We want to build an unmanned flying crane with four rotors. It's for crews who put up masts and power lines on wet ground and small islands, where a crane truck sinks and a helicopter costs too much for a day of short lifts. It has to carry 860 kg, slung load and fuel together, near sea level in dry weather. I'd like 20 minutes in the air at full weight, and at least 15 % spare lift at that weight so it can still be steered. Empty, it should weigh 140 kg. The pad is 6.5 m square and everything has to fit inside it, turning rotors included.

The load hangs on a sling that may swing 30° any way and spin without winding anything up. We must be able to drop it by radio, even if the flight computer is dead, and by hand on the ground. The engines or motors need a stop that doesn't depend on the flight computer either: a button on the craft, a radio stop, and a ground stop that someone can hold 15 m away until lift-off. No landing gear, please. It starts from and returns to our trestles, which carry it under the arms, and the yard crane lifts it from above with a full tank. Our chargers and ground gear are 24 V.

We'll sell about ten a year. The crews have a van with hand tools and a small workshop with plain machines, so a damaged piece should be something we can have made again in a week. Leaving out whatever drives the rotors, I want to stay under €40,000 a craft for parts and outside work. How it's made and who makes it is up to you.

**Design reasoning**

**What it takes to hold a tonne up**

The target weights add up to 1,000 kg. I expect the craft to come out heavier than its 140 kg, so I size for 1,018 kg, or 2.5 kN per rotor in hover.

The pad would allow rotors of nearly 3.2 m. They would need about 13 % less power, but the arms would grow from 2.06 to 2.36 m and keep only 60 % of their stiffness. I settle on 2.75 m, with opposite hubs 4,120 mm apart. Neighbouring discs then clear each other by 163 mm, and the rotor square is 5.66 m wide.

Each disc sweeps 5.94 m². At 2.5 kN the ideal power is 33 kW, and with a figure of merit of 0.73 the rotor needs about 45 kW. Four of them for 20 minutes use 60 kWh. Batteries at 0.2 kWh/kg would weigh 300 kg, over a third of the payload. Piston engines of this power, at roughly 40 kg each, would use up the whole empty mass. Small turboshafts remain: 52 kW continuous, 62 kW at take-off, 8.4 kg each. No catalogue has one of this size and mass, so it must be built to order. That is the largest risk in the project.

One central engine would need four long shafts with bevel gears, and equal rotor speeds would then force me to steer by blade pitch. One engine per rotor lets the throttle steer roll and pitch, and one pair's torque against the other's steers yaw. The blades are therefore bolted solid, three to a hub. Pitch bearings would answer faster, but each of the twelve would have to hold a blade that pulls an estimated 23.6 kN. The price is lift that lags the throttle by more than a second. Tethered hovers, then free flights over empty ground that drop ever heavier loads, up to the full one, must prove that this still steers; if not, the hubs need pitch bearings.

**From gas to rotor**

The engine stands upright on the rotor's axis, intake down, and hangs by its top flange. A free power turbine means that only gas joins spool and rotor, so the engine starts with the rotor at rest and needs no clutch. Its own 6:1 reducer delivers 7,060 rpm and 70 N m. The rotor wants 1,300 rpm.

A single gear pair would put the rotor off the engine's axis and load one tooth mesh with 5.4 kN. A planetary stage of 21, 36 and 93 teeth (5.43:1) stays on the axis and shares that among three planets, 1.8 kN each. The rotor gets 376 N m rated and 417 N m at take-off, and the blades take 360 N m for 2.66 kN of lift. The sun floats on a shoulder screw so that the planets share the load. Their carrier is the rotor's spindle, in 42CrMo4, running in two 71912 angular-contact bearings back to back. Sun and planets are hobbed, case-hardened and ground 16MnCr5.

A hexagon drives the yoke, and two milled uprights carry the hub discs. The dowel at each upright's end takes 376 / (2 × 0.088) = 2.1 kN at rated torque, and 2.4 kN at take-off.

Carbon blades would be lighter, but they need moulds for two hands, and ten craft a year don't pay for those within the €40,000. I rout them from laminated ash. The inner blade rises at 1.5°, so that lift and centrifugal pull largely balance at the root. A brass leading edge brings the outer blade's mass forward against flutter. Aluminium cheeks and bushes bonded to the root spread the pull of the two bolts.

**Arms and centre**

Peak lift is 3.08 kN per rotor. At the outer root clamp, 1,628 mm inboard of the rotor, that bends the arm with 5.0 kN m. A drawn 7075 tube of 127 × 1.8 would bear 229 MPa there. A bonded sleeve, 123 × 2 and 800 mm long, halves that to 115 MPa. The highest stress then lies in the bare tube just past the sleeve: 161 MPa.

Tip stiffness is about 90 N/mm and the first mode about 9.2 Hz, against 21.7 Hz at 1,300 rpm. There is a catch. Without a load but with a full tank, the craft hovers at roughly 1,300 × √(208/1,085) = 570 rpm, or 9.5 Hz, close to that mode, and it crosses the mode as the tank empties. The rotors must be well balanced, which is why each hub has three trim screws, and a long hover without a load should be avoided. Every flight home is unloaded, so each arm needs a tuned damper, sized by a shake test; it adds weight.

Two split clamps 302 mm apart hold each root between a floor plate and a deck plate. The outer clamp takes 5.0 / 0.302 + 3.1 = 19.7 kN. Cross-braced webs beside the tubes carry that shear, and hardened dowels tie the webs to the plates. Plates, webs, clamps, yokes and discs are all cut by laser from 7075 and finished on a mill or drill. No piece of the frame needs tooling, and a damaged one can be cut again within days. The dome is formed ASA sheet and the belly panel is 3 mm plywood.

**Load, fuel and stops**

A bought 1,600 kg cargo hook hangs on a steel fork in two taper roller bearings. Their housing has a flange that lies on top of the deck, so a load that hangs straight presses it down and doesn't pull on its screws. At 30° the line from the hook's pin passes the belly's underside 57 mm off the axis, in a hatch of 100 mm radius. The shutter that closes the hatch leaves 92 mm on its side when it is open. A slip ring feeds the hook.

The welded 5052 tank holds 62 litres, about 50 kg. It has baffles both ways and a central sump that feeds both flanks. Each arm carries one fuel hose and one loom inside the tube.

Two 24 V packs of 10 Ah feed a fused power board. Two relays hold four fuel valves open, and the valves shut when the current drops. The stop button, the termination receiver or the ground stop on its pull-away lead releases the relays, while the engine controls stay alive for cooling down. The same receiver can open the hook through a fuse of its own.

**Building and servicing it**

Floor, lower clamps, webs and arms go together on a level jig with hoses and looms pulled through, and the deck with its swivel closes them. Dowel holes are reamed through plate and web at once. Each power unit is built and plugged on the bench, slid onto its arm and clamped. Rotor, tank, dome, batteries and belly panel follow. The dome comes off with sixteen screws. With a whole belly panel, each refuelling and each change of batteries would mean undoing its four nuts. The panel therefore has a 120 mm hole under the fuel coupling and an opening of 150 × 260 mm under the batteries. With the shutter closed and four screws out, their cradle comes down through it.

**Against the brief**

Three things hold up the release. The steering must prove itself in flight or get pitch bearings. The arms' damping is missed until a shake test has sized the dampers. The crews' safety is missed until the fall zone's radius and the masts' guides have been worked out. The model below has no pitch bearings, dampers, guides or lifting frame yet, and of the ground stop only the socket, without the switch and its 15 m lead.

- 860 kg of load and fuel: to be tested. At rated power the four rotors should lift 4 × 2.66 = 10.64 kN, or 1,085 kg, against 1,018.
- 15 % spare lift: to be tested. Take-off power gives 1,255 kg, or 23 %. At a figure of merit of 0.6 it would be only about 8 %.
- 20 minutes: to be tested. 180 kW at an assumed 0.65 kg/kWh burns 117 kg/h, so 50 kg lasts 25 minutes.
- 140 kg empty: missed. Rotors 41, engines 34 and everything else 83 make about 158 kg. Wood and aluminium instead of carbon are the main reason. Can you accept the extra 18 kg and the weight of the arms' dampers on top, if the tested lift is enough for both, or will you pay for carbon?
- 6.5 m pad: met, 5.66 m, if the nose points square to one side of the pad. Turned by 45°, the craft spans 6.87 m and doesn't fit.
- Sling at 30°, free to spin: the room is there; the fork's strength at 30° is to be tested.
- Release by radio and by hand, and the three stops: provided, except for the ground stop's switch and 15 m lead, which must be added; each is to be tested.
- Trestles: each arm has about 1.3 m of free tube for them. What a hard landing does to its 1.8 mm wall is to be tested.
- Yard crane: to be tested, with slings long enough to clear the dome. Shared evenly, the fuelled craft puts 52 kg on each of four eyes. They are rated at 140 kg for a straight pull but less for a slanted one, and two of them may have to carry nearly everything. Each craft therefore comes with a lifting frame, welded from 40 × 40 × 3 mm steel tube and hung from the crane by its corners. It holds four slings of 0.8 m upright over the eyes, 508 × 714 mm apart; two eyes then bear 208 / 2 = 104 kg each.
- 24 V: packs, bus and starters run on it. Whether your chargers suit lithium packs is open; their end voltage and plugs must be checked against the packs'.
- Ten a year, pieces remade in a week: served by laser-cut plates, sawn tube and plain turning. The gears, the formed dome and the engine are exceptions, and the drawn tube must be kept in stock in its two sizes, as must the drawn brass section for the blades' leading edges. A spare gear set, dome and engine must be stocked too.
- €40,000: not costed. Ash blades, drawn tube and a frame without tooling serve it, but only quotes for all parts and outside work except the engines can settle it, and they must be in before parts are ordered.
- Small islands: salt air pits bare 7075, and most 7075 parts, from the frame's plates, webs and clamps to the rotors' yokes and uprights, are drawn bare. They need anodising or paint.

With four rotors and fixed pitch, losing one engine loses the craft, so it must not fly over people. From outside the fall zone, whose radius has to be worked out, crews must guide masts by tag lines into self-seating guides that hold them up unbolted until the craft has left.

design.py (build123d, millimetres) builds the pieces and their assembly, and ends with product, the parts list, where each made piece names the folder of its shop programs. Its other words: bodies: what moves as one, the first standing still; joins: how the copies of a body hold; joints: a tree, each at 0 in the pose drawn; stops: copies that meet at the end of a range; couples: gears, screws, belts and cables; cables: drawn only; order: each copy with the way it comes from, and how far; show: about six seconds of the product at work; yearly: how many are made in a year; spec: the ratings, loads, sizes and flows of such a product; drives: what moves each axis; tools: tool points with their payload; balances: it walks, flies, swims or balances; tolerances: datums, sizes and fits that matter, by piece. Part 1 of 3:

FILE: design.py
import functools
from math import acos, atan2, cos, degrees, hypot, radians, sin, sqrt, tan

from build123d import *


# ---------------------------------------------------------------- Layout
ROTOR_D = 2750
REACH = 2060  # body axis to rotor axis
ARMS = {"right": 0, "far": 90, "left": 180, "near": 270}
HANDS = {"right": 1, "far": -1, "left": 1, "near": -1}  # 1 turns anticlockwise, seen from above; one pair's torque against the other's steers in yaw
ROTOR_ANGLES = {"right": 250, "far": 220, "left": 83, "near": 146}  # of each first blade
NOSE = -45  # the oval body points between the near and the right arm
ARM_Z = 130
BAY = 152  # between the lower and the upper plates
FLOOR_Z, DECK_Z = ARM_Z - BAY / 2, ARM_Z + BAY / 2
LEAD_IN = 0.5
PITCH = {3: 0.5, 4: 0.7, 5: 0.8, 6: 1, 8: 1.25}  # ISO metric coarse
CORE = {3: 2.5, 4: 3.3, 5: 4.2, 6: 5, 8: 6.8}  # tap drills
CLEAR = {3: 3.4, 4: 4.5, 5: 5.5, 6: 6.6, 8: 9}
G18, G14, G38 = (9.728, 0.907, 8.8), (13.157, 1.337, 11.8), (16.662, 1.337, 15.25)  # ISO 228 pipe threads: major, pitch, tap drill
DOWEL_D, DOWEL_L = 6, 16  # ISO 2338; in the webs ISO 8734

# ---------------------------------------------------------------- Arms and clamps
TUBE_D, TUBE_WALL = 127, 1.8
SLEEVE_D, SLEEVE_WALL, SLEEVE_L = 123, 2, 800  # doubles the root: 90 N/mm at the rotor, first mode 9.2 Hz, under half the rotor's speed
CLAMP_W, CLAMP_T, CLAMP_GAP, CLAMP_BOLT_Y = 170, 15, 2, 73
ROOT_CLAMPS = (130, 432)
TIP_CLAMPS = (1812, 1936)
TUBE_FROM, TUBE_TO = ROOT_CLAMPS[0] - 10, TIP_CLAMPS[1] + 10
LOCK_HOLE = 6.2  # takes the tip of a screw that clocks the tube
INSERT_D, INSERT_L, INSERT_WALL, INSERT_WEB, INSERT_HOLE = SLEEVE_D, 24, 2.5, 2, 64  # under each tip clamp
INSERT_LOCK = 10  # from its mouth to the clamp's middle
WEB_T, WEB_Y, WEB_RAIL, WEB_BAR, WEB_CORNER = 10, 74, 12, 9, 4  # cross-braced shear webs beside the tubes
WEB_X, WEB_L = sum(ROOT_CLAMPS) / 2, ROOT_CLAMPS[1] - ROOT_CLAMPS[0] - CLAMP_T - 1
WEB_SCREW_X, WEB_DOWEL_X, WEB_THREAD = 126, 50, 13
WEB_DOWEL_HOLE = DOWEL_D - 0.02  # hardened dowels, pressed through plate and web, carry the shear

# ---------------------------------------------------------------- Body; its own x points to the nose
BODY_ARMS = [angle - NOSE for angle in ARMS.values()]
FLANK_SIDES = (1, -1, 1, -1)  # on which side of each arm the body's flank lies
PLATE_T, PLATE_END = 5, ROOT_CLAMPS[1] + 10
OVAL_A, OVAL_B, RIM_W = 635, 415, 33
RIB_Y, RIB_W, WINDOW_R = 110, 24, 12
BAND_WINDOWS, BAND_WINDOW_W = ((200, 76), (358, 96)), 90  # middle and length along each arm
HOOK_WAY_D, HOOK_RING_D, CROSS_FILLET = 190, 300, 60  # a sling clears the floor at 30 degrees
BELLY_T, HATCH_D = 3, 200  # the sling's way through the belly; a shutter closes it from above
FUEL_HATCH_D, PACK_HATCH = 120, (150, 260, 12)  # the tank is filled and the packs are changed with the belly panel on
SHUTTER_D, SHUTTER_T, SHUTTER_PIVOT, SHUTTER_TAIL, SHUTTER_LUG = 232, 1.5, 132, 40, 11  # open, its edge stands in the hatch for a finger
SHUTTER_POST, POST_HOLE, PIVOT_HOLE = (4, 7.1, 16), 7.06, 7.2  # pressed-in M4 standoffs: one is the pivot, the other the stop
WAVE_WASHER, WAVE_GAP, PIVOT_WASHER = (8.4, 16, 0.5), 0.7, (4.3, 16, 1.2)  # squeezed to this gap, it holds the shutter where it is set
SHUTTER_SPACER_L = SHUTTER_POST[2] - SHUTTER_T - PLATE_T - WAVE_GAP
# The post in the shutter's tail stops on either edge of a window in the floor.
SHUTTER_SWING = 2 * degrees(acos((SHUTTER_POST[1] / 2 + CLAMP_W / 2 - SHUTTER_PIVOT / sqrt(2)) / SHUTTER_TAIL)) - 90
DOME_WALL = 4
DOME_ROWS = [  # height, nose, tail, half width; the tail is steep, and the root clamps beside it stand clear of the skin
    (0, 595, -450, 375), (80, 581, -446, 369), (160, 561, -439, 360), (240, 535, -429, 347),
    (320, 502, -416, 331), (400, 461, -399, 311), (480, 411, -376, 286), (560, 350, -343, 254),
    (640, 273, -298, 212), (700, 198, -252, 168), (750, 112, -195, 115), (780, 36, -140, 65),
    (795, -30, -82, 18)]
NOTCH_FLANK, NOTCH_END, NOTCH_H, NOTCH_R = 104, 130, 164, 6
RIM_R, RIM_EDGE = 10, 12
LOOSE_HOLE, WASHER = 6.6, (5.3, 10, 1)  # for M5 screws under ISO 7089 washers, where a piece grows or is set
RIM_SCREWS = [(sx * (OVAL_A - RIM_EDGE) * cos(radians(t)), sy * (OVAL_B - RIM_EDGE) * sin(radians(t)))
              for t in (10, 30, 72, 84) for sx in (1, -1) for sy in (1, -1)]
PANEL_X, PANEL_W, PANEL_H, PANEL_T, PANEL_FOOT, PANEL_NOTCH = -436, 90, 160, 3, 47, 94  # switch panel in the tail
PANEL_SCREWS, SWITCH_HOLE = ((26, 35), (-26, 35)), 22.5
SWITCH_ZS = {"Stop button": 128, "Main switch": 78, "Ground socket": 34}

# ---------------------------------------------------------------- Engine cage; x points along the arm
CAGE_T, CAGE_FRONT, CAGE_SIDE, CAGE_CORNER = 6, 104, 116, 13
CAGE_TAIL = TIP_CLAMPS[0] - REACH - 10
CAGE_WINDOW = (70, 90, 8)
POST_D, POST_XY, POST_THREAD = 22, 88, 18
POSTS = [(x, y) for x in (POST_XY, -POST_XY) for y in (POST_XY, -POST_XY)]
TIP_BOLTS = [(x - REACH, y) for x in TIP_CLAMPS for y in (CLAMP_BOLT_Y, -CLAMP_BOLT_Y)]
TIP_LOCK = (TIP_CLAMPS[1] - REACH, 0)
ENGINE_D, ENGINE_WAY, ENGINE_FROM, ENGINE_TO = 175, 178, 18, DECK_Z  # it hangs by its top flange from the plate that carries the rotor
COWL_D, COWL_TO = 170, 50  # the case's step hangs 2 above the collar, which only catches it
SEAM_Z, SEAM_SCREWS, SEAM_HEAD = 172, 24, (5, 1.5)
EXHAUST_FROM, EXHAUST_TO, EXHAUST_W = 181, 198, 18  # the ribbed band under the flange
EXHAUST_ANGLES = [angle for angle in range(-120, 121, 15) if angle % 90 != 45]  # no port faces a post or the arm
FUEL_Z, LOOM_Z, PORT_L, PLUG_L = 112, 138, 6, 20
COLLAR_D, COLLAR_BORE, COLLAR_T, COLLAR_FILLET, EAR_AT, EAR_R = 186, 172, 12, 4, 98, 7
GUARD_BORE, GUARD_FROM, GUARD_SCREW_R, GUARD_SEAT = 146, 0, 80, 13
MESH_T, MESH_FROM, MESH_RIM_D, MESH_PITCH, MESH_OPENING = 0.8, 1, 152, 6, 4

# ---------------------------------------------------------------- Neck
# A planetary stage: the engine turns the sun, the ring stands still, and the planets' carrier is the rotor's spindle.
# At 52 kW the teeth bear 350 MPa at the root and 1230 on the flank; the planets' needles last 600 hours
GEAR_MODULE, PRESSURE_ANGLE, BACKLASH = 1.25, 20, 0.05  # taken off each wheel's teeth
SUN_TEETH, PLANET_TEETH, PLANETS = 21, 36, 3
RING_TEETH = SUN_TEETH + 2 * PLANET_TEETH
GEAR_RATIO, ORBIT = 1 + RING_TEETH / SUN_TEETH, GEAR_MODULE * (SUN_TEETH + PLANET_TEETH) / 2
SUN_Z, SUN_L, SUN_BORE, SUN_SCREW = 202, 29.7, 8.5, (8, 30)  # it floats on an ISO 7379 shoulder screw, so the planets share the load
NEEDLE_BORE, NEEDLE_CUP_D, NEEDLE_L, NEEDLE_D, NEEDLES = 20, 26, 20, 2, 26  # HK2020
RACE, THRUST_WASHER = (17, NEEDLE_BORE, 20.5), (17.1, 30, 1)  # inner ring IR 17 x 20 x 20.5, washer AS 1730
PLANET_W, PLANET_BORE, PLANET_WASHER = 20.2, 25.98, (CLEAR[6], 32, 2)  # N6
JOURNAL_D, JOURNAL_L, JOURNAL_THREAD = 16.97, 21.3, 12  # a little short, so the screw clamps race and thrust washer
CAGE_OVER, PILOT_D, SPIGOT_PLAY = DECK_Z + CAGE_T, 128, 0.06  # the plate's bore centres the engine and the ring
RING_L, RING_SPIGOT, RING_FLANGE_T = 23, 3, 3
HOUSING_D, HOUSING_BORE, HOUSING_FOOT_D, HOUSING_FOOT_T, HOUSING_SCREWS, HOUSING_SCREW_R = 148, 141, 174, 6, 8, 80
HOUSING_Z, HOUSING_H, HOUSING_ROOF, HOUSING_HUB_D, HOLLOW_D = CAGE_OVER + RING_FLANGE_T, 76, 5, 98, 140
BEARING_BORE, BEARING_D, BEARING_W, BALL_D, BALLS = 60, 85, 13, 7.5, 24  # 71912, back to back
SHAFT_FIT, BORE_FIT, SHOULDER_D, SHOULDER_BORE = 60.01, 84.96, 67, 78  # k5 and P6
SEAL_BORE, SEAL_D, SEAL_W, SEAL_SEAT = 70, 90, 10, 10.5  # DIN 3760 A; it runs on the upper spacer
SPACER_L, SPACER_BORE = 12, 60.04  # the lower one is ground 0.02 shorter than the housing's shoulder, for 500 N of preload
SPINDLE_Z, CARRIER_D, CARRIER_T, SHOULDER_H, RELIEF_W, SEAT_RELIEF = 232, 96, 8, 2, 3, 59.4
BEARING_ZS = [SPINDLE_Z + CARRIER_T + SHOULDER_H + rise for rise in (0, BEARING_W + SPACER_L)]
SPINDLE_L, SPINDLE_BORE, SPINDLE_NOSE_BORE, SPINDLE_ROOF = 82, 52, 36, 3  # hollow from below and shut above, so it keeps the oil in
HEX_FLATS, HEX_CORNER, HEX_PLAY = 51, 5, 0.06  # drives the yoke
NUT_D, NUT_PITCH, NUT_RELIEF = 50, 1.5, (47.7, 3)  # M50 x 1.5
ROTOR_NUT, ROTOR_NUT_SLOT, ROTOR_WASHER, ROTOR_KEYWAY = (70, 11), (6, 2.5), (74, 1.25), (6, 22.4)  # DIN 981 KM10 and DIN 5406 MB10

# ---------------------------------------------------------------- Yoke, hub and blades
YOKE_Z, YOKE_T, YOKE_D, YOKE_EAR_W, YOKE_REACH, YOKE_CORNER = BEARING_ZS[1] + BEARING_W + SPACER_L, 8, 156, 88, 97, 6
HUB_Z, HUB_D, HUB_T, HUB_HOLE = 395, 280, 5, 30
HUB_WINDOW_D, HUB_WINDOW_R, TRIM_R = 78, 82, 131  # in the upper disc; washers under its three trim screws balance the rotor
UPRIGHT_T, UPRIGHT_R, UPRIGHT_H = 12, 88, HUB_Z - YOKE_Z - YOKE_T
UPRIGHT_FOOT, UPRIGHT_WAIST, UPRIGHT_TOP, UPRIGHT_LOBE = 84, 50, 96, 22  # three widths, and the height of foot and head
UPRIGHT_CORNER, UPRIGHT_SHOULDER, UPRIGHT_HOLLOW, UPRIGHT_WINDOW, UPRIGHT_WINDOW_PITCH = 4, 16, 20, 24, 33
UPRIGHT_SCREW_X, UPRIGHT_THREAD, UPRIGHT_DOWEL_IN = 30, 14, 11  # a dowel at each end carries the torque, 2.1 kN
UPRIGHTS = [(0, UPRIGHT_R), (0, -UPRIGHT_R)]
UPRIGHT_SCREWS = [(x, y) for x in (UPRIGHT_SCREW_X, -UPRIGHT_SCREW_X) for _, y in UPRIGHTS]
HEAD_ANGLE = 60  # from the first blade to the opening between the uprights
BLADES, BLADE_BOLTS, BOLT_HOLE, BUSH_D, BUSH_GLUE = 3, (62, 116), 8.1, 20, 0.3
ROOT_FROM, ROOT_TO, ROOT_W, ROOT_T = 22, 150, 68, 19
CHEEK_L, CHEEK_T, NIP = 124, 1.5, 0.4  # bonded cheeks spread the pull over both faces; the bushes are short, so the bolts clamp the root
GRIP = ROOT_T + 2 * CHEEK_T
KEY_AT, KEY_D, KEY_L, KEY_WAY, KEY_DEPTH = (40, 14), 4, 16, 5, 10  # an off-centre dowel refuses a wrong or upturned blade
BLADE_Z, TRAILING_EDGE = HUB_Z + HUB_T + GRIP / 2, 2
BLADE_ROWS = [  # radius, chord, leading edge ahead of the axis, pitch, thickness: 2.66 kN for 49 kW at 1300 rpm
    (245, 122, 38, 17, 21), (450, 136, 46, 14, 19), (700, 138, 53, 11, 17),
    (900, 136, 57, 9, 14), (ROTOR_D / 2 - 2, 136, 57, 9, 14)]
PRECONE = 1.5  # degrees, from the root's flat to the level outer blade: lift and pull balance, and the blade keeps its pitch
BLADE_RISES = [(min(radius, BLADE_ROWS[-2][0]) - ROOT_TO) * tan(radians(PRECONE)) for radius, *_ in BLADE_ROWS]
TIP_RISE = BLADE_RISES[-1]
# A brass leading edge brings the outer blade's centre of mass to 28% of the chord: no flutter under 1800 rpm
BAR_X, BAR_L, BAR_Y, BAR_MITRE, BAR_GAP = 1136, 432, 48, 60, 2  # the middle and the length of its back
TONGUE_W, TONGUE_T, TONGUE_Z, TONGUE_PLAY, REBATE_R, GROOVE_R = 9, 2.5, 8.3, (0.5, 0.2), 8, 20
BAR_PIN_D, BAR_PIN_L, BAR_PIN_HOLE, BAR_PINS = 3, 8, 2.9, [(x, BAR_Y - TONGUE_W / 2) for x in (150, -150)]
WEIGHT_D, WEIGHT_L, WEIGHT_AT, WEIGHT_PLAY = 6, 60, (25, TIP_RISE + 6.3), 0.2  # a rod in the tip, shortened until three blades match

# ---------------------------------------------------------------- Hook
TAPER_BORE, TAPER_D, TAPER_W, CUP_W = 30, 55, 17, 13  # 32006, back to back: they take the load and the moment of its swing
ROLLERS, ROLLER_D, ROLLER_L, ROLLER_R, ROLLER_Z, ROLLER_LEAN = 19, 5.9, 11, 21.3, 8, 14
CUP_FIT, SHANK_SEAT = 54.97, 30.02  # P7 and m6
SWIVEL_Z, SWIVEL_D, SWIVEL_FLANGE_D, SWIVEL_FLANGE_T, SWIVEL_SCREW_R, SWIVEL_CAP_T = 170, 70, 160, 10, 70, 1.5
SWIVEL_H = DECK_Z + PLATE_T + SWIVEL_FLANGE_T - SWIVEL_Z
SWIVEL_SHOULDER, SWIVEL_SHOULDER_D = (15, 21), 50
CUP_ZS = [SWIVEL_Z + z for z in SWIVEL_SHOULDER]
PIN_Z, FORK_D, FORK_FLATS, FORK_SLOT, FORK_DEPTH, FORK_NOSE, PIN_D, PIN_AT = 134, 44, 38, 18, 46, 8, 16, 19
FORK_Z = PIN_Z - PIN_AT
FORK_L = CUP_ZS[0] - TAPER_W - FORK_Z
SHANK_L, SHANK_THREAD, SHANK_PITCH, SHANK_BORE, SHANK_RELIEF = 51, 11, 1.5, 13, (27.7, 3)  # M30 x 1.5
SWIVEL_NUT, SWIVEL_NUT_SLOT, SWIVEL_WASHER, SWIVEL_KEYWAY = (45, 7), (5, 2), (49, 1.25), (5, 12.5)  # DIN 981 KM6 and DIN 5406 MB6
SLIP_D, SLIP_L, SLIP_FLANGE, SLIP_ROTOR_L = 12.4, 20, (24, 7), 8
HOOK_T, HOOK_CASE_T, HOOK_THROAT, BEAM_PIVOT, BEAM_PIN_D, HOOK_SOCKET = 16, 36, 74, (-38, -74), 10, (40, -20)

# ---------------------------------------------------------------- Fuel system
TANK_X, TANK_R, TANK_STRAIGHT, TANK_H, TANK_T, TANK_Z = 10, 190, 330, 262, 1.5, 268  # 62 litres: 25 minutes at full load
SEAT_PLAY = 0.3  # of what is welded into a laser-cut hole
TANK_TOP = TANK_Z + TANK_T + TANK_H
BAFFLE_X, BAFFLE_HOLE, BAFFLE_CORNER, BAFFLE_PITCH = 110, 100, 25, (190, 116)
TAB_L, CROSS_TABS, LONG_TABS = 30, (-130, 0, 130), (-55, 55)  # through the top, and welded there
SUMP_D, SUMP_H, SUMP_WALL, SUMP_FLOOR, SUMP_MOUTH, SUMP_PORT_Z = 150, 30, 7, 2, 50, -17  # in the middle; it feeds both flanks
FOOT_X, FOOT_W, FOOT_T, FOOT_REACH, FOOT_H, FOOT_HOLE = 134, 40, 3, 34, 80, 21
FEET = [(x, y) for x in (FOOT_X, -FOOT_X) for y in (TANK_R + FOOT_HOLE, -TANK_R - FOOT_HOLE)]
TANK_MOUNT, TRAY_MOUNT = (25, 20, 6, 18), (15, 15, 4, 10)  # rubber mounts: across, high, thread, stud
FOOT_Z = DECK_Z + PLATE_T + TANK_MOUNT[1]
BOSS_D, BOSS_H, BOSS_SPIGOT = 24, 10, 19
SUMP_AT, SENDER_AT, FILLER_AT, ANTENNA_AT = (-TANK_X, 0), (65, 90), (-175, 0), (195, 0)  # from the tank's middle
COUPLING_AT = (205, 60)  # over a window of the floor: the tank is filled, at 15 l/min, and drained from below
NECK_D, NECK_H, NECK_BORE, NECK_SPIGOT, NECK_THREAD, NECK_PITCH, NECK_RELIEF = 60, 30, 50, 55, 14, 2, (57, 4)  # M60 x 2
MANIFOLD, MANIFOLD_Y, VALVE_X, MANIFOLD_SCREWS = (100, 30, 35), 290, 18, ((42, 9), (-42, 9))
GALLERY_D, GALLERY_Z, GALLERY_DEPTH, PORT_THREAD = 6, 16, 74, 9
VALVE_D, VALVE_L, FILTER_L, BARB_L, SENDER_H = 26, 50, 55, 18, 16
VENT_BORE, VENT_ANGLE, VENT_RISE, VENT_REACH, VENT_AT = 12, 60, 20, 40, (-85, MANIFOLD_Y)  # vapour and overfill leave under the floor

# ---------------------------------------------------------------- Electrics
SHEET_T, TRAY_X, TRAY_L, TRAY_W, TRAY_LIP, TRAY_MOUNT_X = 2, 390, 250, 270, 14, 105
TRAY_Z = FLOOR_Z + TRAY_MOUNT[1]
TRAY_MOUNTS = [(x, y) for x in (TRAY_MOUNT_X, -TRAY_MOUNT_X) for y in (RIB_Y, -RIB_Y)]
BOARD, BOARD_X, BOARD_R, STANDOFF_D, STANDOFF_L = (166, 190, 1.6), -35, 4, 4.2, 10
BOARD_HOLES = [*[(x, y) for x in (-77, 77) for y in (-89, 0, 89)], (-25, 66), (-25, -66)]  # the last two stand by the main fuses
BOARD_PLUGS = {
    "engine right": (-65, 64), "engine far": (-65, 24), "engine left": (-65, -24), "engine near": (-65, -64),
    "battery 1": (-5, 78), "battery 2": (-5, -78),
    "valve right": (72, 78), "valve far": (72, 66), "valve left": (72, -66), "valve near": (72, -78),
    "stop 1": (72, -52), "stop 2": (72, -40), "ground stop": (72, -28), "stop receiver": (68, -13),
    "computer": (67, 23), "level": (68, 51), "hook": (36, 82)}
MODULES = {  # place on the tray, size
    "Flight computer": ((85, 0), (45, 85, 24)), "Command radio": ((85, 75), (52, 34, 14)),
    "Stop receiver": ((85, -75), (46, 30, 14))}
ALTIMETER, ANTENNA_D, ANTENNA_H = (60, 60, 12), 60, 16
PACK, PACK_X, PACK_PLAY, PACK_PAD = (65, 165, 56), -285, 1, 3.5
CRADLE_L, CRADLE_EAR_W, CRADLE_LIP, CRADLE_LIP_L, STRAP_W = 244, 120, 22, 170, 70  # the cradle comes off from below, with the packs
STRAP_SCREWS, CRADLE_SCREWS = ([(x, y) for x in (apart, -apart) for y in (RIB_Y, -RIB_Y)] for apart in (22, 50))

STANDING = (Align.CENTER, Align.CENTER, Align.MIN)
HANGING = (Align.CENTER, Align.CENTER, Align.MAX)


# ================================================================ Sketch helpers
def polar(radius, angles):
    return [(radius * cos(radians(a)), radius * sin(radians(a))) for a in angles]


def spaced(count, first=0):
    return [first + k * 360 / count for k in range(count)]


def turned_by(points, angle):
    return [tuple(Vector(p).rotate(Axis.Z, angle))[:2] for p in points]


def chamfered(profile):
    """Corners (radius, z) or (radius, z, chamfer) as a plain polygon."""
    points = []
    for k, (r, z, *cut) in enumerate(profile):
        if not cut:
            points.append((r, z))
            continue
        for other in (profile[k - 1], profile[(k + 1) % len(profile)]):
            step = (Vector(other[:2]) - Vector(r, z)).normalized() * cut[0]
            points.append((r + step.X, z + step.Y))
    return points


def half_section(profile):
    return Plane.XZ * Face(Wire.make_polygon(chamfered(profile)))


def ring(bore, outside, length, cut=LEAD_IN):
    return [(bore / 2, 0, cut), (outside / 2, 0, cut), (outside / 2, length, cut), (bore / 2, length, cut)]


def tap_drill_depth(size, depth):
    return depth + 3 * PITCH[size]


def tapped(size, depth):
    """A blind thread, with the tap drill's run-out under it."""
    return dict(radius=CORE[size] / 2, counter_bore_radius=size / 2, counter_bore_depth=depth,
                depth=tap_drill_depth(size, depth))


def folded(points, thickness, plane):
    """The section of a strip, bent along its centre line with an inner radius of one thickness."""
    with BuildSketch(plane) as section:
        with BuildLine():
            FilletPolyline(points, radius=1.5 * thickness)
        trace(line_width=thickness)
    return section.sketch


def tip_diameter(teeth):
    return GEAR_MODULE * (teeth + 2)


def toothed(teeth, inner=False):
    """The outline of a spur wheel with a tooth on +x, or of the hollow in an inner wheel with a gap there; the roots are round."""
    pitch, slope = GEAR_MODULE * teeth / 2, radians(PRESSURE_ANGLE)
    base = pitch * cos(slope)
    foot = hypot(base, pitch * sin(slope) - GEAR_MODULE / sin(slope))
    floor, head, crest = pitch - 1.25 * GEAR_MODULE, pitch + GEAR_MODULE, pitch + GEAR_MODULE
    if inner:
        floor = foot = max(foot, pitch - 0.8 * GEAR_MODULE)
        head, crest = pitch + 1.05 * GEAR_MODULE, pitch + 1.25 * GEAR_MODULE

    def involute(radius):
        return tan(acos(base / radius)) - acos(base / radius)

    thick = 90 / teeth + degrees(involute(pitch) + (BACKLASH if inner else -BACKLASH) / (2 * pitch))
    flank = [(radius, thick - degrees(involute(radius))) for radius in (foot, pitch, head)]
    tooth = [*[(r, -half) for r, half in flank], (crest, 0), *flank[::-1], (floor, 180 / teeth)]
    points = [polar(r, [middle + half])[0] for middle in spaced(teeth) for r, half in tooth]
    return Face(Wire([Edge.make_three_point_arc(points[n - 2], points[n - 1], points[n]) for n in range(0, len(points), 2)]))


def hexagon(flats):
    with BuildSketch() as outline:
        RegularPolygon(flats / 2, 6, major_radius=False)
        fillet(outline.vertices(), HEX_CORNER)
    return outline.sketch


def relief(d, groove, z):
    """The corners of a thread's relief that ends at z."""
    across, wide = groove
    return [(d / 2, z - wide), (across / 2, z - wide), (across / 2, z), (d / 2, z)]


def keyway(size, top, length):
    """Its floor, as an end mill leaves it, for the tab of a lock nut's washer."""
    width, floor = size
    with BuildSketch(Plane.YZ.offset(floor)) as slot:
        with Locations((0, top)):
            SlotCenterToCenter(2 * length, width, rotation=90)
    return slot.sketch


def on_arms(along, across):
    """The same places to both sides of each arm, on a centre plate."""
    return [p for angle in BODY_ARMS for p in turned_by([(x, y) for x in along for y in (across, -across)], angle)]


EARS = polar(EAR_AT, spaced(4, 45))
GUARD_SCREWS = polar(GUARD_SCREW_R, spaced(3, 60))
HOUSING_HOLES = polar(HOUSING_SCREW_R, spaced(HOUSING_SCREWS, 22.5))
JOURNALS = polar(ORBIT, spaced(PLANETS))
HUB_BOLTS = [p for r in BLADE_BOLTS for p in polar(r, spaced(BLADES))]
HUB_SCREWS, HUB_DOWELS = (turned_by(places, HEAD_ANGLE) for places in (UPRIGHT_SCREWS, UPRIGHTS))
HUB_KEYS = {hand: [turned_by([(KEY_AT[0], hand * KEY_AT[1])], angle)[0] for angle in spaced(BLADES)] for hand in (1, -1)}
HUB_WINDOWS, TRIM_SCREWS = (polar(r, spaced(BLADES, 60)) for r in (HUB_WINDOW_R, TRIM_R))
SWIVEL_SCREWS = polar(SWIVEL_SCREW_R, spaced(8, 22.5))
ROOT_BOLTS = on_arms(ROOT_CLAMPS, CLAMP_BOLT_Y)
WEB_SCREWS, WEB_DOWELS = (on_arms((WEB_X - x, WEB_X + x), WEB_Y) for x in (WEB_SCREW_X, WEB_DOWEL_X))
ROOT_LOCKS = polar(ROOT_CLAMPS[0], BODY_ARMS)
CLAMP_SCREWS = [p for angle in BODY_ARMS for x in ROOT_CLAMPS for p in polar(x, [angle])]
BELLY_BOLTS = [turned_by([(ROOT_CLAMPS[1], -side * CLAMP_BOLT_Y)], a)[0] for a, side in zip(BODY_ARMS, FLANK_SIDES)]
EYE_BOLTS = [turned_by([(ROOT_CLAMPS[1], side * CLAMP_BOLT_Y)], a)[0] for a, side in zip(BODY_ARMS, FLANK_SIDES)]
PIVOT_AT = (0, -SHUTTER_PIVOT)
SHUTTER_POSTS = [PIVOT_AT, *[(x, y - SHUTTER_PIVOT) for x, y in polar(SHUTTER_TAIL, [-90 - SHUTTER_SWING / 2])]]
FLOOR_M4 = [(TRAY_X + x, y) for x, y in TRAY_MOUNTS]
FLOOR_M5 = [*RIM_SCREWS, *[(PACK_X + x, y) for x, y in (*STRAP_SCREWS, *CRADLE_SCREWS)], *[(PANEL_X - y, x) for x, y in PANEL_SCREWS],
            *[(x, side * (MANIFOLD_Y + y)) for x, y in MANIFOLD_SCREWS for side in (1, -1)]]


# ================================================================ Arms
ROOT_LOCK_X = ROOT_CLAMPS[0] - TUBE_FROM
TUBE_LOCKS = [(x, 0, TUBE_D / 2) for x in (ROOT_LOCK_X, TIP_CLAMPS[1] - TUBE_FROM)]


def tube_section(d, wall):
    with BuildSketch(Plane.YZ) as section:
        Circle(d / 2)
        Circle(d / 2 - wall, mode=Mode.SUBTRACT)
    return section.sketch


def make_arm_tube():
    with BuildPart() as tube:
        extrude(tube_section(TUBE_D, TUBE_WALL), TUBE_TO - TUBE_FROM)
        with Locations(*TUBE_LOCKS):
            Hole(LOCK_HOLE / 2, 3 * TUBE_WALL)
    return tube.part


def make_root_sleeve():
    with BuildPart() as tube:
        extrude(tube_section(SLEEVE_D, SLEEVE_WALL), SLEEVE_L)
        with Locations((ROOT_LOCK_X, 0, SLEEVE_D / 2)):
            Hole(LOCK_HOLE / 2, 3 * SLEEVE_WALL)
    return tube.part


INSERT_PROFILE = [(INSERT_D / 2 - INSERT_WALL, 0, LEAD_IN), (INSERT_D / 2, 0, LEAD_IN), (INSERT_D / 2, INSERT_L, 1),
                  (INSERT_HOLE / 2, INSERT_L), (INSERT_HOLE / 2, INSERT_L - INSERT_WEB),
                  (INSERT_D / 2 - INSERT_WALL, INSERT_L - INSERT_WEB)]


def make_tube_insert():
    with BuildPart() as insert:
        revolve(half_section(INSERT_PROFILE), Axis.Z)
        with BuildSketch(Plane.YZ):
            with Locations((0, INSERT_LOCK)):
                Circle(LOCK_HOLE / 2)
        extrude(amount=INSERT_D, mode=Mode.SUBTRACT)
    return insert.part


CLAMP_H = (BAY - CLAMP_GAP) / 2


def clamp_outline():
    """Its back lies on y = 0, the tube's axis at y = BAY / 2."""
    with BuildSketch() as outline:
        with Locations((0, CLAMP_H / 2)):
            RectangleRounded(CLAMP_W, CLAMP_H, 1.5)
        with Locations((0, BAY / 2)):
            Circle(TUBE_D / 2, mode=Mode.SUBTRACT)
        chamfer(outline.vertices().group_by(Axis.Y)[-1].sort_by_distance((0, BAY / 2))[:2], 1)
    return outline.sketch


def make_clamp_half():
    with BuildPart() as clamp:
        extrude(clamp_outline(), CLAMP_T / 2, both=True)
        with Locations(Plane.XZ):
            with Locations((CLAMP_BOLT_Y, 0), (-CLAMP_BOLT_Y, 0)):
                Hole(CLEAR[8] / 2)
            Hole(6 / 2)  # M6, for the clocking screw or the screw from the floor
    return clamp.part


def web_outline(stock=0):
    inner = (WEB_L - 2 * WEB_BAR, BAY - 2 * WEB_RAIL)
    with BuildSketch() as windows:
        Rectangle(*inner)
        for side in (1, -1):
            Rectangle(2 * WEB_L, WEB_BAR, rotation=side * degrees(atan2(inner[1], inner[0])), mode=Mode.SUBTRACT)
        fillet(windows.vertices(), WEB_CORNER)
    with BuildSketch() as outline:
        Rectangle(WEB_L, BAY + 2 * stock)
        add(windows.sketch, mode=Mode.SUBTRACT)
    return outline.sketch


def web_edges(x):
    return [Plane((along, side * BAY / 2, 0), z_dir=(0, side, 0)) for along in (x, -x) for side in (1, -1)]


def make_shear_web():
    with BuildPart() as web:
        extrude(web_outline(), WEB_T / 2, both=True)
        with Locations(*web_edges(WEB_SCREW_X)):
            CounterBoreHole(**tapped(5, WEB_THREAD))
        with Locations(*web_edges(WEB_DOWEL_X)):
            Hole(WEB_DOWEL_HOLE / 2, WEB_RAIL + 1)
    return web.part


# ================================================================ Body
def band_cutouts():
    """Windows and screw holes where an arm lies on a centre plate."""
    with BuildSketch() as cutouts:
        with PolarLocations(0, len(ARMS), BODY_ARMS[0]):
            for middle, length in BAND_WINDOWS:
                with Locations((middle, 0)):
                    RectangleRounded(length, BAND_WINDOW_W, WINDOW_R)
        for size, places in ((8, ROOT_BOLTS), (5, WEB_SCREWS)):
            with Locations(places):
                Circle(CLEAR[size] / 2)
    return cutouts.sketch


def floor_outline():
    with BuildSketch() as windows:
        Ellipse(OVAL_A - RIM_W, OVAL_B - RIM_W)
        for angle in BODY_ARMS[:2]:
            Rectangle(2 * OVAL_A, CLAMP_W, rotation=angle, mode=Mode.SUBTRACT)
        Circle(HOOK_RING_D / 2, mode=Mode.SUBTRACT)
        with GridLocations(OVAL_A + RIB_Y, 2 * RIB_Y, 2, 2):
            Rectangle(OVAL_A - RIB_Y, RIB_W, mode=Mode.SUBTRACT)
        with GridLocations(0, 2 * MANIFOLD_Y, 1, 2):
            Rectangle(2 * MANIFOLD_Y, MANIFOLD[1], mode=Mode.SUBTRACT)
        with Locations((PANEL_X - PANEL_FOOT / 2, 0)):
            Rectangle(PANEL_FOOT, 2 * RIB_Y, mode=Mode.SUBTRACT)
        fillet(windows.vertices().filter_by(lambda v: abs(v.Y) > 1 or abs(v.X) < OVAL_A / 2), WINDOW_R)
    with BuildSketch() as outline:
        Ellipse(OVAL_A, OVAL_B)
        add(windows.sketch, mode=Mode.SUBTRACT)
        add(band_cutouts(), mode=Mode.SUBTRACT)
        Circle(HOOK_WAY_D / 2, mode=Mode.SUBTRACT)
        with Locations(CLAMP_SCREWS):
            Circle(CLEAR[6] / 2, mode=Mode.SUBTRACT)
    return outline.sketch


def make_floor_plate():
    with BuildPart() as plate:
        extrude(floor_outline(), PLATE_T)
        for size, places in ((4, FLOOR_M4), (5, FLOOR_M5), (WEB_DOWEL_HOLE, WEB_DOWELS), (G38[0], [VENT_AT]), (PIVOT_HOLE, [PIVOT_AT])):
            with Locations(places):
                Hole(size / 2)
    return plate.part


def deck_outline():
    with BuildSketch() as outline:
        for angle in BODY_ARMS[:2]:
            RectangleRounded(2 * PLATE_END, CLAMP_W, 4, rotation=angle)
        fillet(outline.vertices().sort_by_distance((0, 0))[:4], CROSS_FILLET)
        add(band_cutouts(), mode=Mode.SUBTRACT)
        Circle(SWIVEL_D / 2 + 0.2, mode=Mode.SUBTRACT)
        with Locations(*ROOT_LOCKS, *FEET):
            Circle(CLEAR[6] / 2, mode=Mode.SUBTRACT)
    return outline.sketch


def make_deck_plate():
    with BuildPart() as plate:
        extrude(deck_outline(), PLATE_T)
        for size, places in ((5, SWIVEL_SCREWS), (WEB_DOWEL_HOLE, WEB_DOWELS)):
            with Locations(places):
                Hole(size / 2)
    return plate.part


def make_belly_panel():
    with BuildPart() as panel:
        with BuildSketch():
            Ellipse(OVAL_A, OVAL_B)
            Circle(HATCH_D / 2, mode=Mode.SUBTRACT)
            with Locations((TANK_X + COUPLING_AT[0], COUPLING_AT[1])):
                Circle(FUEL_HATCH_D / 2, mode=Mode.SUBTRACT)
            with Locations((PACK_X, 0)):
                RectangleRounded(*PACK_HATCH, mode=Mode.SUBTRACT)
            with Locations(BELLY_BOLTS):
                Circle(CLEAR[8] / 2, mode=Mode.SUBTRACT)
        extrude(amount=BELLY_T)
    return panel.part


def shutter_outline():
    with BuildSketch() as outline:
        Circle(SHUTTER_D / 2)
        for post in SHUTTER_POSTS:
            SlotCenterPoint(Vector(post) / 2, post, 2 * SHUTTER_LUG)
        Polygon((0, 0), *SHUTTER_POSTS[::-1], align=None)
        SlotCenterPoint(sum(map(Vector, SHUTTER_POSTS)) / 2, PIVOT_AT, 2 * SHUTTER_LUG)
        fillet(outline.vertices().filter_by(lambda v: v.Y < -1 and abs(Vector(v).length - SHUTTER_D / 2) < 0.01), WINDOW_R)
    return outline.sketch


def make_shutter():
    with BuildPart() as shutter:
        extrude(shutter_outline(), SHUTTER_T)
        with Locations(SHUTTER_POSTS):
            Hole(POST_HOLE / 2)
    return shutter.part


SHUTTER_SPACER_PROFILE = ring(PIVOT_HOLE, WAVE_WASHER[1], SHUTTER_SPACER_L, 0.3)


def make_shutter_spacer():
    with BuildPart() as spacer:
        revolve(half_section(SHUTTER_SPACER_PROFILE), Axis.Z)
    return spacer.part


@functools.cache
def dome_body(wall=0):
    """The skin, or with a wall the room inside it."""
    top = DOME_ROWS[-1][0]
    sections = []
    for z, nose, tail, half in DOME_ROWS:
        inset = wall * sqrt(1 - (z / top) ** 2)
        at = Plane(((nose + tail) / 2, 0, z - wall * z / top))
        sides = [Edge.make_ellipse((nose - tail) / 2 - inset, half - inset, at, a, a + 180) for a in (0, 180)]
        sections.append(Face(Wire(sides)))
    with BuildPart() as body:
        loft(sections)
    return body.part


NOTCHES = [  # the way it faces, its left and its right edge: four for the arms, one for the switch panel
    *[(angle, *sorted((side * NOTCH_FLANK, -side * NOTCH_END))) for angle, side in zip(BODY_ARMS, FLANK_SIDES)],
    (180, -PANEL_NOTCH / 2, PANEL_NOTCH / 2)]


def make_dome():
    with BuildPart() as notches:
        for angle, left, right in NOTCHES:
            with BuildSketch(Plane.YZ.rotated((0, 0, angle)).offset(ROOT_CLAMPS[1] / 2)):
                with Locations(((left + right) / 2, 0)):
                    RectangleRounded(right - left, 2 * NOTCH_H, NOTCH_R)
            extrude(amount=ROOT_CLAMPS[1])
    with BuildPart() as dome:
        with BuildSketch():
            Ellipse(OVAL_A, OVAL_B)
            with Locations(RIM_SCREWS):
                Circle(LOOSE_HOLE / 2, mode=Mode.SUBTRACT)
        extrude(amount=DOME_WALL)
        add(dome_body())
        fillet(dome.edges(Select.NEW).filter_by_position(Axis.Z, DOME_WALL - 0.1, DOME_WALL + 0.1), RIM_R)
        add(dome_body(DOME_WALL), mode=Mode.SUBTRACT)
        fillet(dome.faces().sort_by(Axis.Z)[0].inner_wires().sort_by(SortBy.LENGTH)[-1].edges(), RIM_R + DOME_WALL)
        add(notches.part, mode=Mode.SUBTRACT)
    return dome.part


def angle_strip(reach, height, thickness):
    """An upright leg on y = 0, and a foot toward +y."""
    middle = thickness / 2
    return folded([(reach, middle), (middle, middle), (middle, height)], thickness, Plane.YZ)


SWITCH_PLANES = {name: Plane((0, PANEL_T, z), x_dir=(1, 0, 0), z_dir=(0, 1, 0)) for name, z in SWITCH_ZS.items()}


def make_switch_panel():
    with BuildPart() as panel:
        extrude(angle_strip(PANEL_FOOT, PANEL_H, PANEL_T), PANEL_W / 2, both=True)
        with Locations(*PANEL_SCREWS):
            Hole(CLEAR[5] / 2)
        with Locations(*SWITCH_PLANES.values()):
            Hole(SWITCH_HOLE / 2, PANEL_T)
    return panel.part


# ================================================================ Engine cage
def cage_outline():
    with BuildSketch() as outline:
        corner = POST_XY + CAGE_CORNER
        with BuildLine():
            Polyline((-corner, corner - 4), (-corner, CLAMP_W / 2), (CAGE_TAIL, CLAMP_W / 2), (CAGE_TAIL, 0))
            ThreePointArc((-corner, corner - 4), (0, CAGE_SIDE), (corner, corner - 4))
            mirror(about=Plane.XZ)
            ThreePointArc((corner, corner - 4), (CAGE_FRONT, 0), (corner, 4 - corner))
        make_face()
        by_x = outline.vertices().group_by(Axis.X)
        fillet(by_x[-1], CAGE_CORNER - 2)
        fillet(outline.vertices().filter_by(lambda v: v.X < 0 and abs(v.Y) > 1), 4)
        with Locations(((TIP_CLAMPS[0] + TIP_CLAMPS[1]) / 2 - REACH, 0)):
            RectangleRounded(*CAGE_WINDOW, mode=Mode.SUBTRACT)
        with Locations(*POSTS, *TIP_BOLTS):
            Circle(CLEAR[8] / 2, mode=Mode.SUBTRACT)
    return outline.sketch


def lower_cage_outline():
    with BuildSketch() as outline:
        add(cage_outline())
        Circle(ENGINE_WAY / 2, mode=Mode.SUBTRACT)
    return outline.sketch


def make_lower_cage_plate():
    with BuildPart() as plate:
        extrude(lower_cage_outline(), CAGE_T)
        with Locations(EARS):
            Hole(5 / 2)
    return plate.part


def make_upper_cage_plate():
    with BuildPart() as plate:
        extrude(cage_outline(), CAGE_T)
        for size, places in ((PILOT_D, [(0, 0)]), (CLEAR[5], HOUSING_HOLES), (CLEAR[6], [TIP_LOCK])):
            with Locations(places):
                Hole(size / 2)
    return plate.part


POST_PROFILE = [(0, 0), (POST_D / 2, 0, LEAD_IN), (POST_D / 2, BAY, LEAD_IN), (0, BAY)]


def make_post():
    with BuildPart() as post:
        revolve(half_section(POST_PROFILE), Axis.Z)
        with Locations(Plane.XY.offset(BAY), Plane.YX):
            CounterBoreHole(**tapped(8, POST_THREAD))
    return post.part


def collar_outline():
    with BuildSketch() as outline:
        Circle(COLLAR_D / 2)
        with Locations(EARS):
            Circle(EAR_R)
        fillet(outline.vertices().filter_by(lambda v: abs(Vector(v).length - COLLAR_D / 2) < 0.01 and abs(v.Y) > 1), COLLAR_FILLET)
    return outline.sketch


def make_engine_collar():
    with BuildPart() as collar:
        extrude(collar_outline(), COLLAR_T)
        Hole(COLLAR_BORE / 2)
        with Locations(EARS):
            Hole(CLEAR[5] / 2)
    return collar.part


def make_intake_guard():
    """A ring that clamps the mesh's rim against the engine."""
    inner, outer, rim, seat = GUARD_BORE / 2, COWL_D / 2, MESH_RIM_D / 2 + 0.3, ENGINE_FROM - MESH_T
    with BuildPart() as guard:
        with BuildSketch(Plane.XZ) as section:
            Polygon((inner, GUARD_FROM), (outer, GUARD_FROM), (outer, ENGINE_FROM), (rim, ENGINE_FROM), (rim, seat), (inner, seat), align=None)
            fillet(section.vertices().group_by(Axis.Y)[0], 2)
        revolve(axis=Axis.Z)
        with Locations([Plane((x, y, 0), z_dir=(0, 0, -1)) for x, y in GUARD_SCREWS]):
            CounterBoreHole(CLEAR[4] / 2, 4, GUARD_SEAT, ENGINE_FROM)
    return guard.part


# ================================================================ Neck
SUN_PROFILE = ring(SUN_BORE, tip_diameter(SUN_TEETH), SUN_L)
PLANET_PROFILE = ring(PLANET_BORE, tip_diameter(PLANET_TEETH), PLANET_W)


def spur_wheel(profile, teeth, width):
    with BuildPart() as wheel:
        revolve(half_section(profile), Axis.Z)
        with BuildSketch():
            Circle(tip_diameter(teeth))
            add(toothed(teeth), mode=Mode.SUBTRACT)
        extrude(amount=width, mode=Mode.SUBTRACT)
    return wheel.part


def make_sun_gear():
    """The lower end of its teeth is the spline that the engine's shaft drives."""
    return spur_wheel(SUN_PROFILE, SUN_TEETH, SUN_L)


def make_planet_gear():
    return spur_wheel(PLANET_PROFILE, PLANET_TEETH, PLANET_W)


def make_planet_washer():
    return sleeve(*PLANET_WASHER)


RING_D, RING_PILOT, RING_BLANK = PILOT_D - SPIGOT_PLAY, HOUSING_BORE - SPIGOT_PLAY, GEAR_MODULE * (RING_TEETH - 2)
RING_PROFILE = [
    (RING_BLANK / 2, -RING_SPIGOT), (RING_D / 2, -RING_SPIGOT, LEAD_IN), (RING_D / 2, 0), (HOUSING_FOOT_D / 2, 0, LEAD_IN),
    (HOUSING_FOOT_D / 2, RING_FLANGE_T, LEAD_IN), (RING_PILOT / 2, RING_FLANGE_T), (RING_PILOT / 2, RING_FLANGE_T + RING_SPIGOT, LEAD_IN),
    (RING_D / 2, RING_FLANGE_T + RING_SPIGOT), (RING_D / 2, RING_L - RING_SPIGOT, LEAD_IN), (RING_BLANK / 2, RING_L - RING_SPIGOT)]


def make_ring_gear():
    """Its flange is clamped between the cage plate and the housing, and centres both."""
    with BuildPart() as wheel:
        revolve(half_section(RING_PROFILE), Axis.Z)
        extrude(toothed(RING_TEETH, inner=True), RING_L, both=True, mode=Mode.SUBTRACT)
        with Locations(HOUSING_HOLES):
            Hole(CLEAR[5] / 2)
    return wheel.part


GEAR_ROOM = BEARING_ZS[0] - HOUSING_Z
SHOULDER_FROM, SHOULDER_TO = GEAR_ROOM + BEARING_W, BEARING_ZS[1] - HOUSING_Z
HOUSING_PROFILE = [
    (HOUSING_BORE / 2, 0, LEAD_IN), (HOUSING_FOOT_D / 2, 0, LEAD_IN), (HOUSING_FOOT_D / 2, HOUSING_FOOT_T, LEAD_IN),
    (HOUSING_D / 2, HOUSING_FOOT_T), (HOUSING_D / 2, HOUSING_H, 1), (SEAL_D / 2, HOUSING_H, 1), (SEAL_D / 2, HOUSING_H - SEAL_SEAT),
    (BORE_FIT / 2, HOUSING_H - SEAL_SEAT, LEAD_IN), (BORE_FIT / 2, SHOULDER_TO), (SHOULDER_BORE / 2, SHOULDER_TO),
    (SHOULDER_BORE / 2, SHOULDER_FROM), (BORE_FIT / 2, SHOULDER_FROM), (BORE_FIT / 2, GEAR_ROOM, LEAD_IN), (HOUSING_BORE / 2, GEAR_ROOM)]


def make_bearing_housing():
    """A drum over the gears; the bearings sit in a hub that hangs from its roof."""
    with BuildPart() as housing:
        revolve(half_section(HOUSING_PROFILE), Axis.Z)
        with BuildSketch():
            Circle(HOLLOW_D / 2)
            Circle(HOUSING_HUB_D / 2, mode=Mode.SUBTRACT)
        extrude(amount=HOUSING_H - HOUSING_ROOF, mode=Mode.SUBTRACT)
        with Locations(HOUSING_HOLES):
            Hole(CLEAR[5] / 2)
    return housing.part


SEAT_FROM = CARRIER_T + SHOULDER_H
HEX_FROM, HEX_TO = (YOKE_Z - SPINDLE_Z + z - 1 for z in (0, YOKE_T))  # a millimetre low, so the nut clamps yoke, spacers and bearings
BORE_STEP, NUT_FROM = HEX_FROM - 4, HEX_TO + NUT_RELIEF[1]
SPINDLE_PROFILE = [
    (SPINDLE_BORE / 2, 0), (CARRIER_D / 2, 0), (CARRIER_D / 2, CARRIER_T, LEAD_IN), (SHOULDER_D / 2, CARRIER_T), (SHOULDER_D / 2, SEAT_FROM),
    *relief(SHAFT_FIT, (SEAT_RELIEF, RELIEF_W), SEAT_FROM + RELIEF_W)[1:], (SHAFT_FIT / 2, HEX_FROM, LEAD_IN),
    (BEARING_BORE / 2 - 1, HEX_FROM), (BEARING_BORE / 2 - 1, HEX_TO), *relief(NUT_D, NUT_RELIEF, NUT_FROM)[1:], (NUT_D / 2, SPINDLE_L, 1.2),
    (0, SPINDLE_L), (0, SPINDLE_L - SPINDLE_ROOF), (SPINDLE_NOSE_BORE / 2, SPINDLE_L - SPINDLE_ROOF), (SPINDLE_NOSE_BORE / 2, BORE_STEP),
    (SPINDLE_BORE / 2, BORE_STEP)]
ROTOR_KEYWAY_L = SPINDLE_L - HEX_TO - 1


def make_spindle():
    """Carrier and mast in one piece: three journals below for the planets, a hexagon and a thread above for the yoke."""
    with BuildPart() as spindle:
        revolve(half_section(SPINDLE_PROFILE), Axis.Z)
        with Locations(JOURNALS):
            Cylinder(JOURNAL_D / 2, JOURNAL_L, align=HANGING)
        chamfer(spindle.edges().group_by(Axis.Z)[0], LEAD_IN)
        with Locations([Plane((x, y, -JOURNAL_L), z_dir=(0, 0, -1)) for x, y in JOURNALS]):
            CounterBoreHole(**tapped(6, JOURNAL_THREAD))
        with BuildSketch(Plane.XY.offset(HEX_FROM)):
            Circle(BEARING_BORE)
            add(hexagon(HEX_FLATS), mode=Mode.SUBTRACT)
        extrude(amount=YOKE_T, mode=Mode.SUBTRACT)
        extrude(keyway(ROTOR_KEYWAY, SPINDLE_L, ROTOR_KEYWAY_L), BEARING_BORE / 2, mode=Mode.SUBTRACT)
    return spindle.part


INNER_SPACER_PROFILE = ring(SPACER_BORE, SEAL_BORE, SPACER_L)

def make_inner_spacer():
    with BuildPart() as spacer:
        revolve(half_section(INNER_SPACER_PROFILE), Axis.Z)
    return spacer.part


# ================================================================ Yoke, hub and blades
SINK_D = 13.5  # for an ISO 10642 M6 head


def yoke_outline():
    with BuildSketch() as outline:
        Circle(YOKE_D / 2)
        Rectangle(YOKE_EAR_W, 2 * YOKE_REACH)
        fillet(outline.vertices().filter_by(lambda v: abs(v.Y) > 1), YOKE_CORNER)
    return outline.sketch


def make_yoke():
    with BuildPart() as yoke:
        extrude(yoke_outline(), YOKE_T)
        extrude(hexagon(HEX_FLATS + HEX_PLAY), YOKE_T, mode=Mode.SUBTRACT)
        for size, places in ((CLEAR[6], UPRIGHT_SCREWS), (DOWEL_D, UPRIGHTS)):
            with Locations(places):
                Hole(size / 2)
    return yoke.part


def upright_ends(x):
    return Plane((x, 0, UPRIGHT_H)), Plane((x, 0, 0), z_dir=(0, 0, -1))


def make_upright():
    """Waisted between a broad head and foot, with two round windows."""
    side = [(UPRIGHT_FOOT / 2, 0), (UPRIGHT_FOOT / 2, UPRIGHT_LOBE), (UPRIGHT_WAIST / 2, UPRIGHT_H / 2),
            (UPRIGHT_TOP / 2, UPRIGHT_H - UPRIGHT_LOBE), (UPRIGHT_TOP / 2, UPRIGHT_H)]
    with BuildPart() as upright:
        with BuildSketch(Plane.XZ) as outline:
            Polygon(*side, *[(-x, z) for x, z in side[::-1]], align=None)
            for (_, z), radius in zip(side, (UPRIGHT_CORNER, UPRIGHT_SHOULDER, UPRIGHT_HOLLOW, UPRIGHT_SHOULDER, UPRIGHT_CORNER)):
                fillet(outline.vertices().filter_by_position(Axis.Y, z - 0.1, z + 0.1), radius)
            with Locations((0, UPRIGHT_H / 2)):
                with GridLocations(0, UPRIGHT_WINDOW_PITCH, 1, 2):
                    Circle(UPRIGHT_WINDOW / 2, mode=Mode.SUBTRACT)
        extrude(amount=UPRIGHT_T / 2, both=True)
        with Locations(*upright_ends(UPRIGHT_SCREW_X), *upright_ends(-UPRIGHT_SCREW_X)):
            CounterBoreHole(**tapped(6, UPRIGHT_THREAD))
        with Locations(*upright_ends(0)):
            Hole(DOWEL_D / 2, UPRIGHT_DOWEL_IN + 1)
    return upright.part


def hub_outline():
    with BuildSketch() as outline:
        Circle(HUB_D / 2)
        Circle(HUB_HOLE / 2, mode=Mode.SUBTRACT)
    return outline.sketch


def upper_hub_outline():
    with BuildSketch() as outline:
        add(hub_outline())
        with Locations(HUB_WINDOWS):
            Circle(HUB_WINDOW_D / 2, mode=Mode.SUBTRACT)
    return outline.sketch


def make_upper_hub_disc():
    with BuildPart() as disc:
        extrude(upper_hub_outline(), HUB_T)
        for size, places in ((BOLT_HOLE, HUB_BOLTS), (5, TRIM_SCREWS)):
            with Locations(places):
                Hole(size / 2)
    return disc.part


def make_lower_hub_disc():
    """It has the key dowels' holes of both hands."""
    with BuildPart() as disc:
        extrude(hub_outline(), HUB_T)
        for size, places in ((BOLT_HOLE, HUB_BOLTS), (KEY_D, HUB_KEYS[1] + HUB_KEYS[-1]), (DOWEL_D, HUB_DOWELS)):
            with Locations(places):
                Hole(size / 2)
        with Locations([(x, y, HUB_T) for x, y in HUB_SCREWS]):
            CounterSinkHole(CLEAR[6] / 2, SINK_D / 2, HUB_T, 90)
    return disc.part


def blade_section(radius, nose, upper, lower):
    """From the nose along the upper and the lower face, each two curves given by their control points."""
    edges = []
    for face in (upper, lower):
        poles = [Vector(radius, y, z) for y, z in (nose, *face)]
        edges += [Edge.make_bezier(*poles[:4]),
                  Edge.make_bezier(*poles[3:]) if len(poles) > 5 else Edge.make_line(*poles[3:])]
    edges.append(Edge.make_line((radius, *upper[-1]), (radius, *lower[-1])))
    return Face(Wire(edges))


def root_section(radius):
    """Flat where the discs grip it, with a round leading edge."""
    nose, r = ROOT_W / 2, ROOT_T / 2
    faces = [[(nose, 0.55 * z), (nose - 0.45 * r, z), (nose - r, z), (-nose, z)] for z in (r, -r)]
    return blade_section(radius, (nose, 0), *faces)


def airfoil(radius, chord, ahead, pitch, thick):
    """A flat-bottomed section of the Clark Y kind; the leading edge points to +y."""
    top, bottom, edge = 0.68 * thick, -0.32 * thick, -0.2 * thick
    upper = [(0, 0.55 * top), (0.13, top), (0.3, top), (0.55, top), (0.8, 0.35 * top), (1, edge)]
    lower = [(0, 0.85 * bottom), (0.07, bottom), (0.2, bottom), (0.45, bottom), (0.75, 1.2 * edge), (1, edge)]
    nose, *rest = turned_by([(ahead - share * chord, z) for share, z in ((0, 0), *upper, *lower)], pitch)
    upper, lower = rest[:len(upper)], rest[len(upper):]
    upper[-1] = (lower[-1][0], lower[-1][1] + TRAILING_EDGE)
    return blade_section(radius, nose, upper, lower)


@functools.cache
def blade_body():
    sections = [Pos(0, 0, rise) * airfoil(*row) for row, rise in zip(BLADE_ROWS, BLADE_RISES)]
    with BuildPart() as blade:
        extrude(root_section(ROOT_FROM), ROOT_TO - ROOT_FROM, dir=(1, 0, 0))
        loft([root_section(ROOT_TO), sections[0]], ruled=True)
        loft(sections[:-1])
        loft(sections[-2:])
    return blade.part


GROOVE_Y, GROOVE_T = BAR_Y - TONGUE_W - TONGUE_PLAY[0], TONGUE_T + TONGUE_PLAY[1]
REBATE_FRONT = BLADE_ROWS[-1][2] + 6


def rebate_corners(back):
    """Of the nose bar's seat as far back as a line, from the root outward."""
    return [(BAR_X + end * (BAR_L / 2 + BAR_GAP + (y - BAR_Y) * tan(radians(BAR_MITRE))), y)
            for end, y in ((-1, REBATE_FRONT), (-1, back), (1, back), (1, REBATE_FRONT))]


def make_left_hand_blade():
    """For the rotors that turn anticlockwise."""
    with BuildPart() as blade:
        add(blade_body())
        for back, radius, height in ((BAR_Y, REBATE_R, ROOT_T), (GROOVE_Y, GROOVE_R, GROOVE_T)):
            with BuildSketch(Plane.XY.offset(TIP_RISE + TONGUE_Z)) as seat:
                Polygon(*rebate_corners(back), align=None)
                fillet(seat.vertices().group_by(Axis.Y)[0], radius)
            extrude(amount=height / 2, both=True, mode=Mode.SUBTRACT)
        with Locations([(r, 0) for r in BLADE_BOLTS]):
            Hole(BUSH_D / 2)
        with Locations([(BAR_X + x, y) for x, y in BAR_PINS]):
            Hole(BAR_PIN_HOLE / 2)
        with Locations(Plane((*KEY_AT, -ROOT_T / 2), z_dir=(0, 0, -1))):
            Hole(KEY_WAY / 2, KEY_DEPTH)
        with Locations(Plane((BLADE_ROWS[-1][0], *WEIGHT_AT), z_dir=(1, 0, 0))):
            Hole((WEIGHT_D + WEIGHT_PLAY) / 2, WEIGHT_L)
    return blade.part


def make_right_hand_blade():
    with BuildPart() as blade:
        add(make_left_hand_blade())
        mirror(about=Plane.XZ, mode=Mode.REPLACE)
    return blade.part


def make_nose_bar():
    """Drawn section, mitred at both ends; turned end for end it serves the other hand."""
    with BuildPart() as bar:
        extrude(airfoil(0, *BLADE_ROWS[-1][1:]), BAR_L, dir=(1, 0, 0), both=True)
        split(bisect_by=Plane((0, BAR_Y, 0), z_dir=(0, 1, 0)))
        with Locations((0, BAR_Y - TONGUE_W / 2, TONGUE_Z)):
            Box(2 * BAR_L, TONGUE_W, TONGUE_T)
        for end in (1, -1):
            split(bisect_by=Plane((end * BAR_L / 2, BAR_Y, 0), z_dir=(-end, tan(radians(BAR_MITRE)), 0)))
        with Locations(BAR_PINS):
            Hole(BAR_PIN_D / 2)
    return bar.part


def make_tip_weight():
    with BuildPart() as rod:
        Cylinder(WEIGHT_D / 2, WEIGHT_L, align=STANDING)
    return rod.part


def make_root_cheek():
    """It covers the root's flat; turned over it serves the other hand."""
    with BuildPart() as cheek:
        with BuildSketch():
            with Locations((ROOT_FROM + CHEEK_L / 2, -ROOT_T / 4)):
                RectangleRounded(CHEEK_L, ROOT_W - ROOT_T / 2, 4)
            with Locations([(r, 0) for r in BLADE_BOLTS]):
                Circle(BUSH_D / 2, mode=Mode.SUBTRACT)
            with Locations(KEY_AT):
                Circle(KEY_WAY / 2, mode=Mode.SUBTRACT)
        extrude(amount=CHEEK_T / 2, both=True)
    return cheek.part


BUSH_L = GRIP - NIP
BUSH_PROFILE = ring(BOLT_HOLE, BUSH_D - BUSH_GLUE, BUSH_L)


def make_root_bush():
    with BuildPart() as bush:
        revolve(half_section(BUSH_PROFILE), Axis.Z)
    return bush.part


# ================================================================ Hook
SWIVEL_PROFILE = [
    (CUP_FIT / 2, 0, LEAD_IN), (SWIVEL_D / 2, 0, 1), (SWIVEL_D / 2, SWIVEL_H - SWIVEL_FLANGE_T),
    (SWIVEL_FLANGE_D / 2, SWIVEL_H - SWIVEL_FLANGE_T, LEAD_IN), (SWIVEL_FLANGE_D / 2, SWIVEL_H, LEAD_IN),
    (TAPER_D / 2 + 1, SWIVEL_H, LEAD_IN), (TAPER_D / 2 + 1, SWIVEL_SHOULDER[1] + CUP_W + 3), (CUP_FIT / 2, SWIVEL_SHOULDER[1] + CUP_W + 1),
    (CUP_FIT / 2, SWIVEL_SHOULDER[1]), (SWIVEL_SHOULDER_D / 2, SWIVEL_SHOULDER[1]), (SWIVEL_SHOULDER_D / 2, SWIVEL_SHOULDER[0]),
    (CUP_FIT / 2, SWIVEL_SHOULDER[0])]


def make_swivel_housing():
    with BuildPart() as housing:
        revolve(half_section(SWIVEL_PROFILE), Axis.Z)
        with Locations(SWIVEL_SCREWS):
            Hole(CLEAR[5] / 2)
    return housing.part


def make_swivel_cap():
    with BuildPart() as cap:
        with BuildSketch():
            Circle(SWIVEL_FLANGE_D / 2)
            Circle((SHANK_BORE + SEAT_PLAY) / 2, mode=Mode.SUBTRACT)
            with Locations(SWIVEL_SCREWS):
                Circle(CLEAR[5] / 2, mode=Mode.SUBTRACT)
        extrude(amount=SWIVEL_CAP_T)
    return cap.part
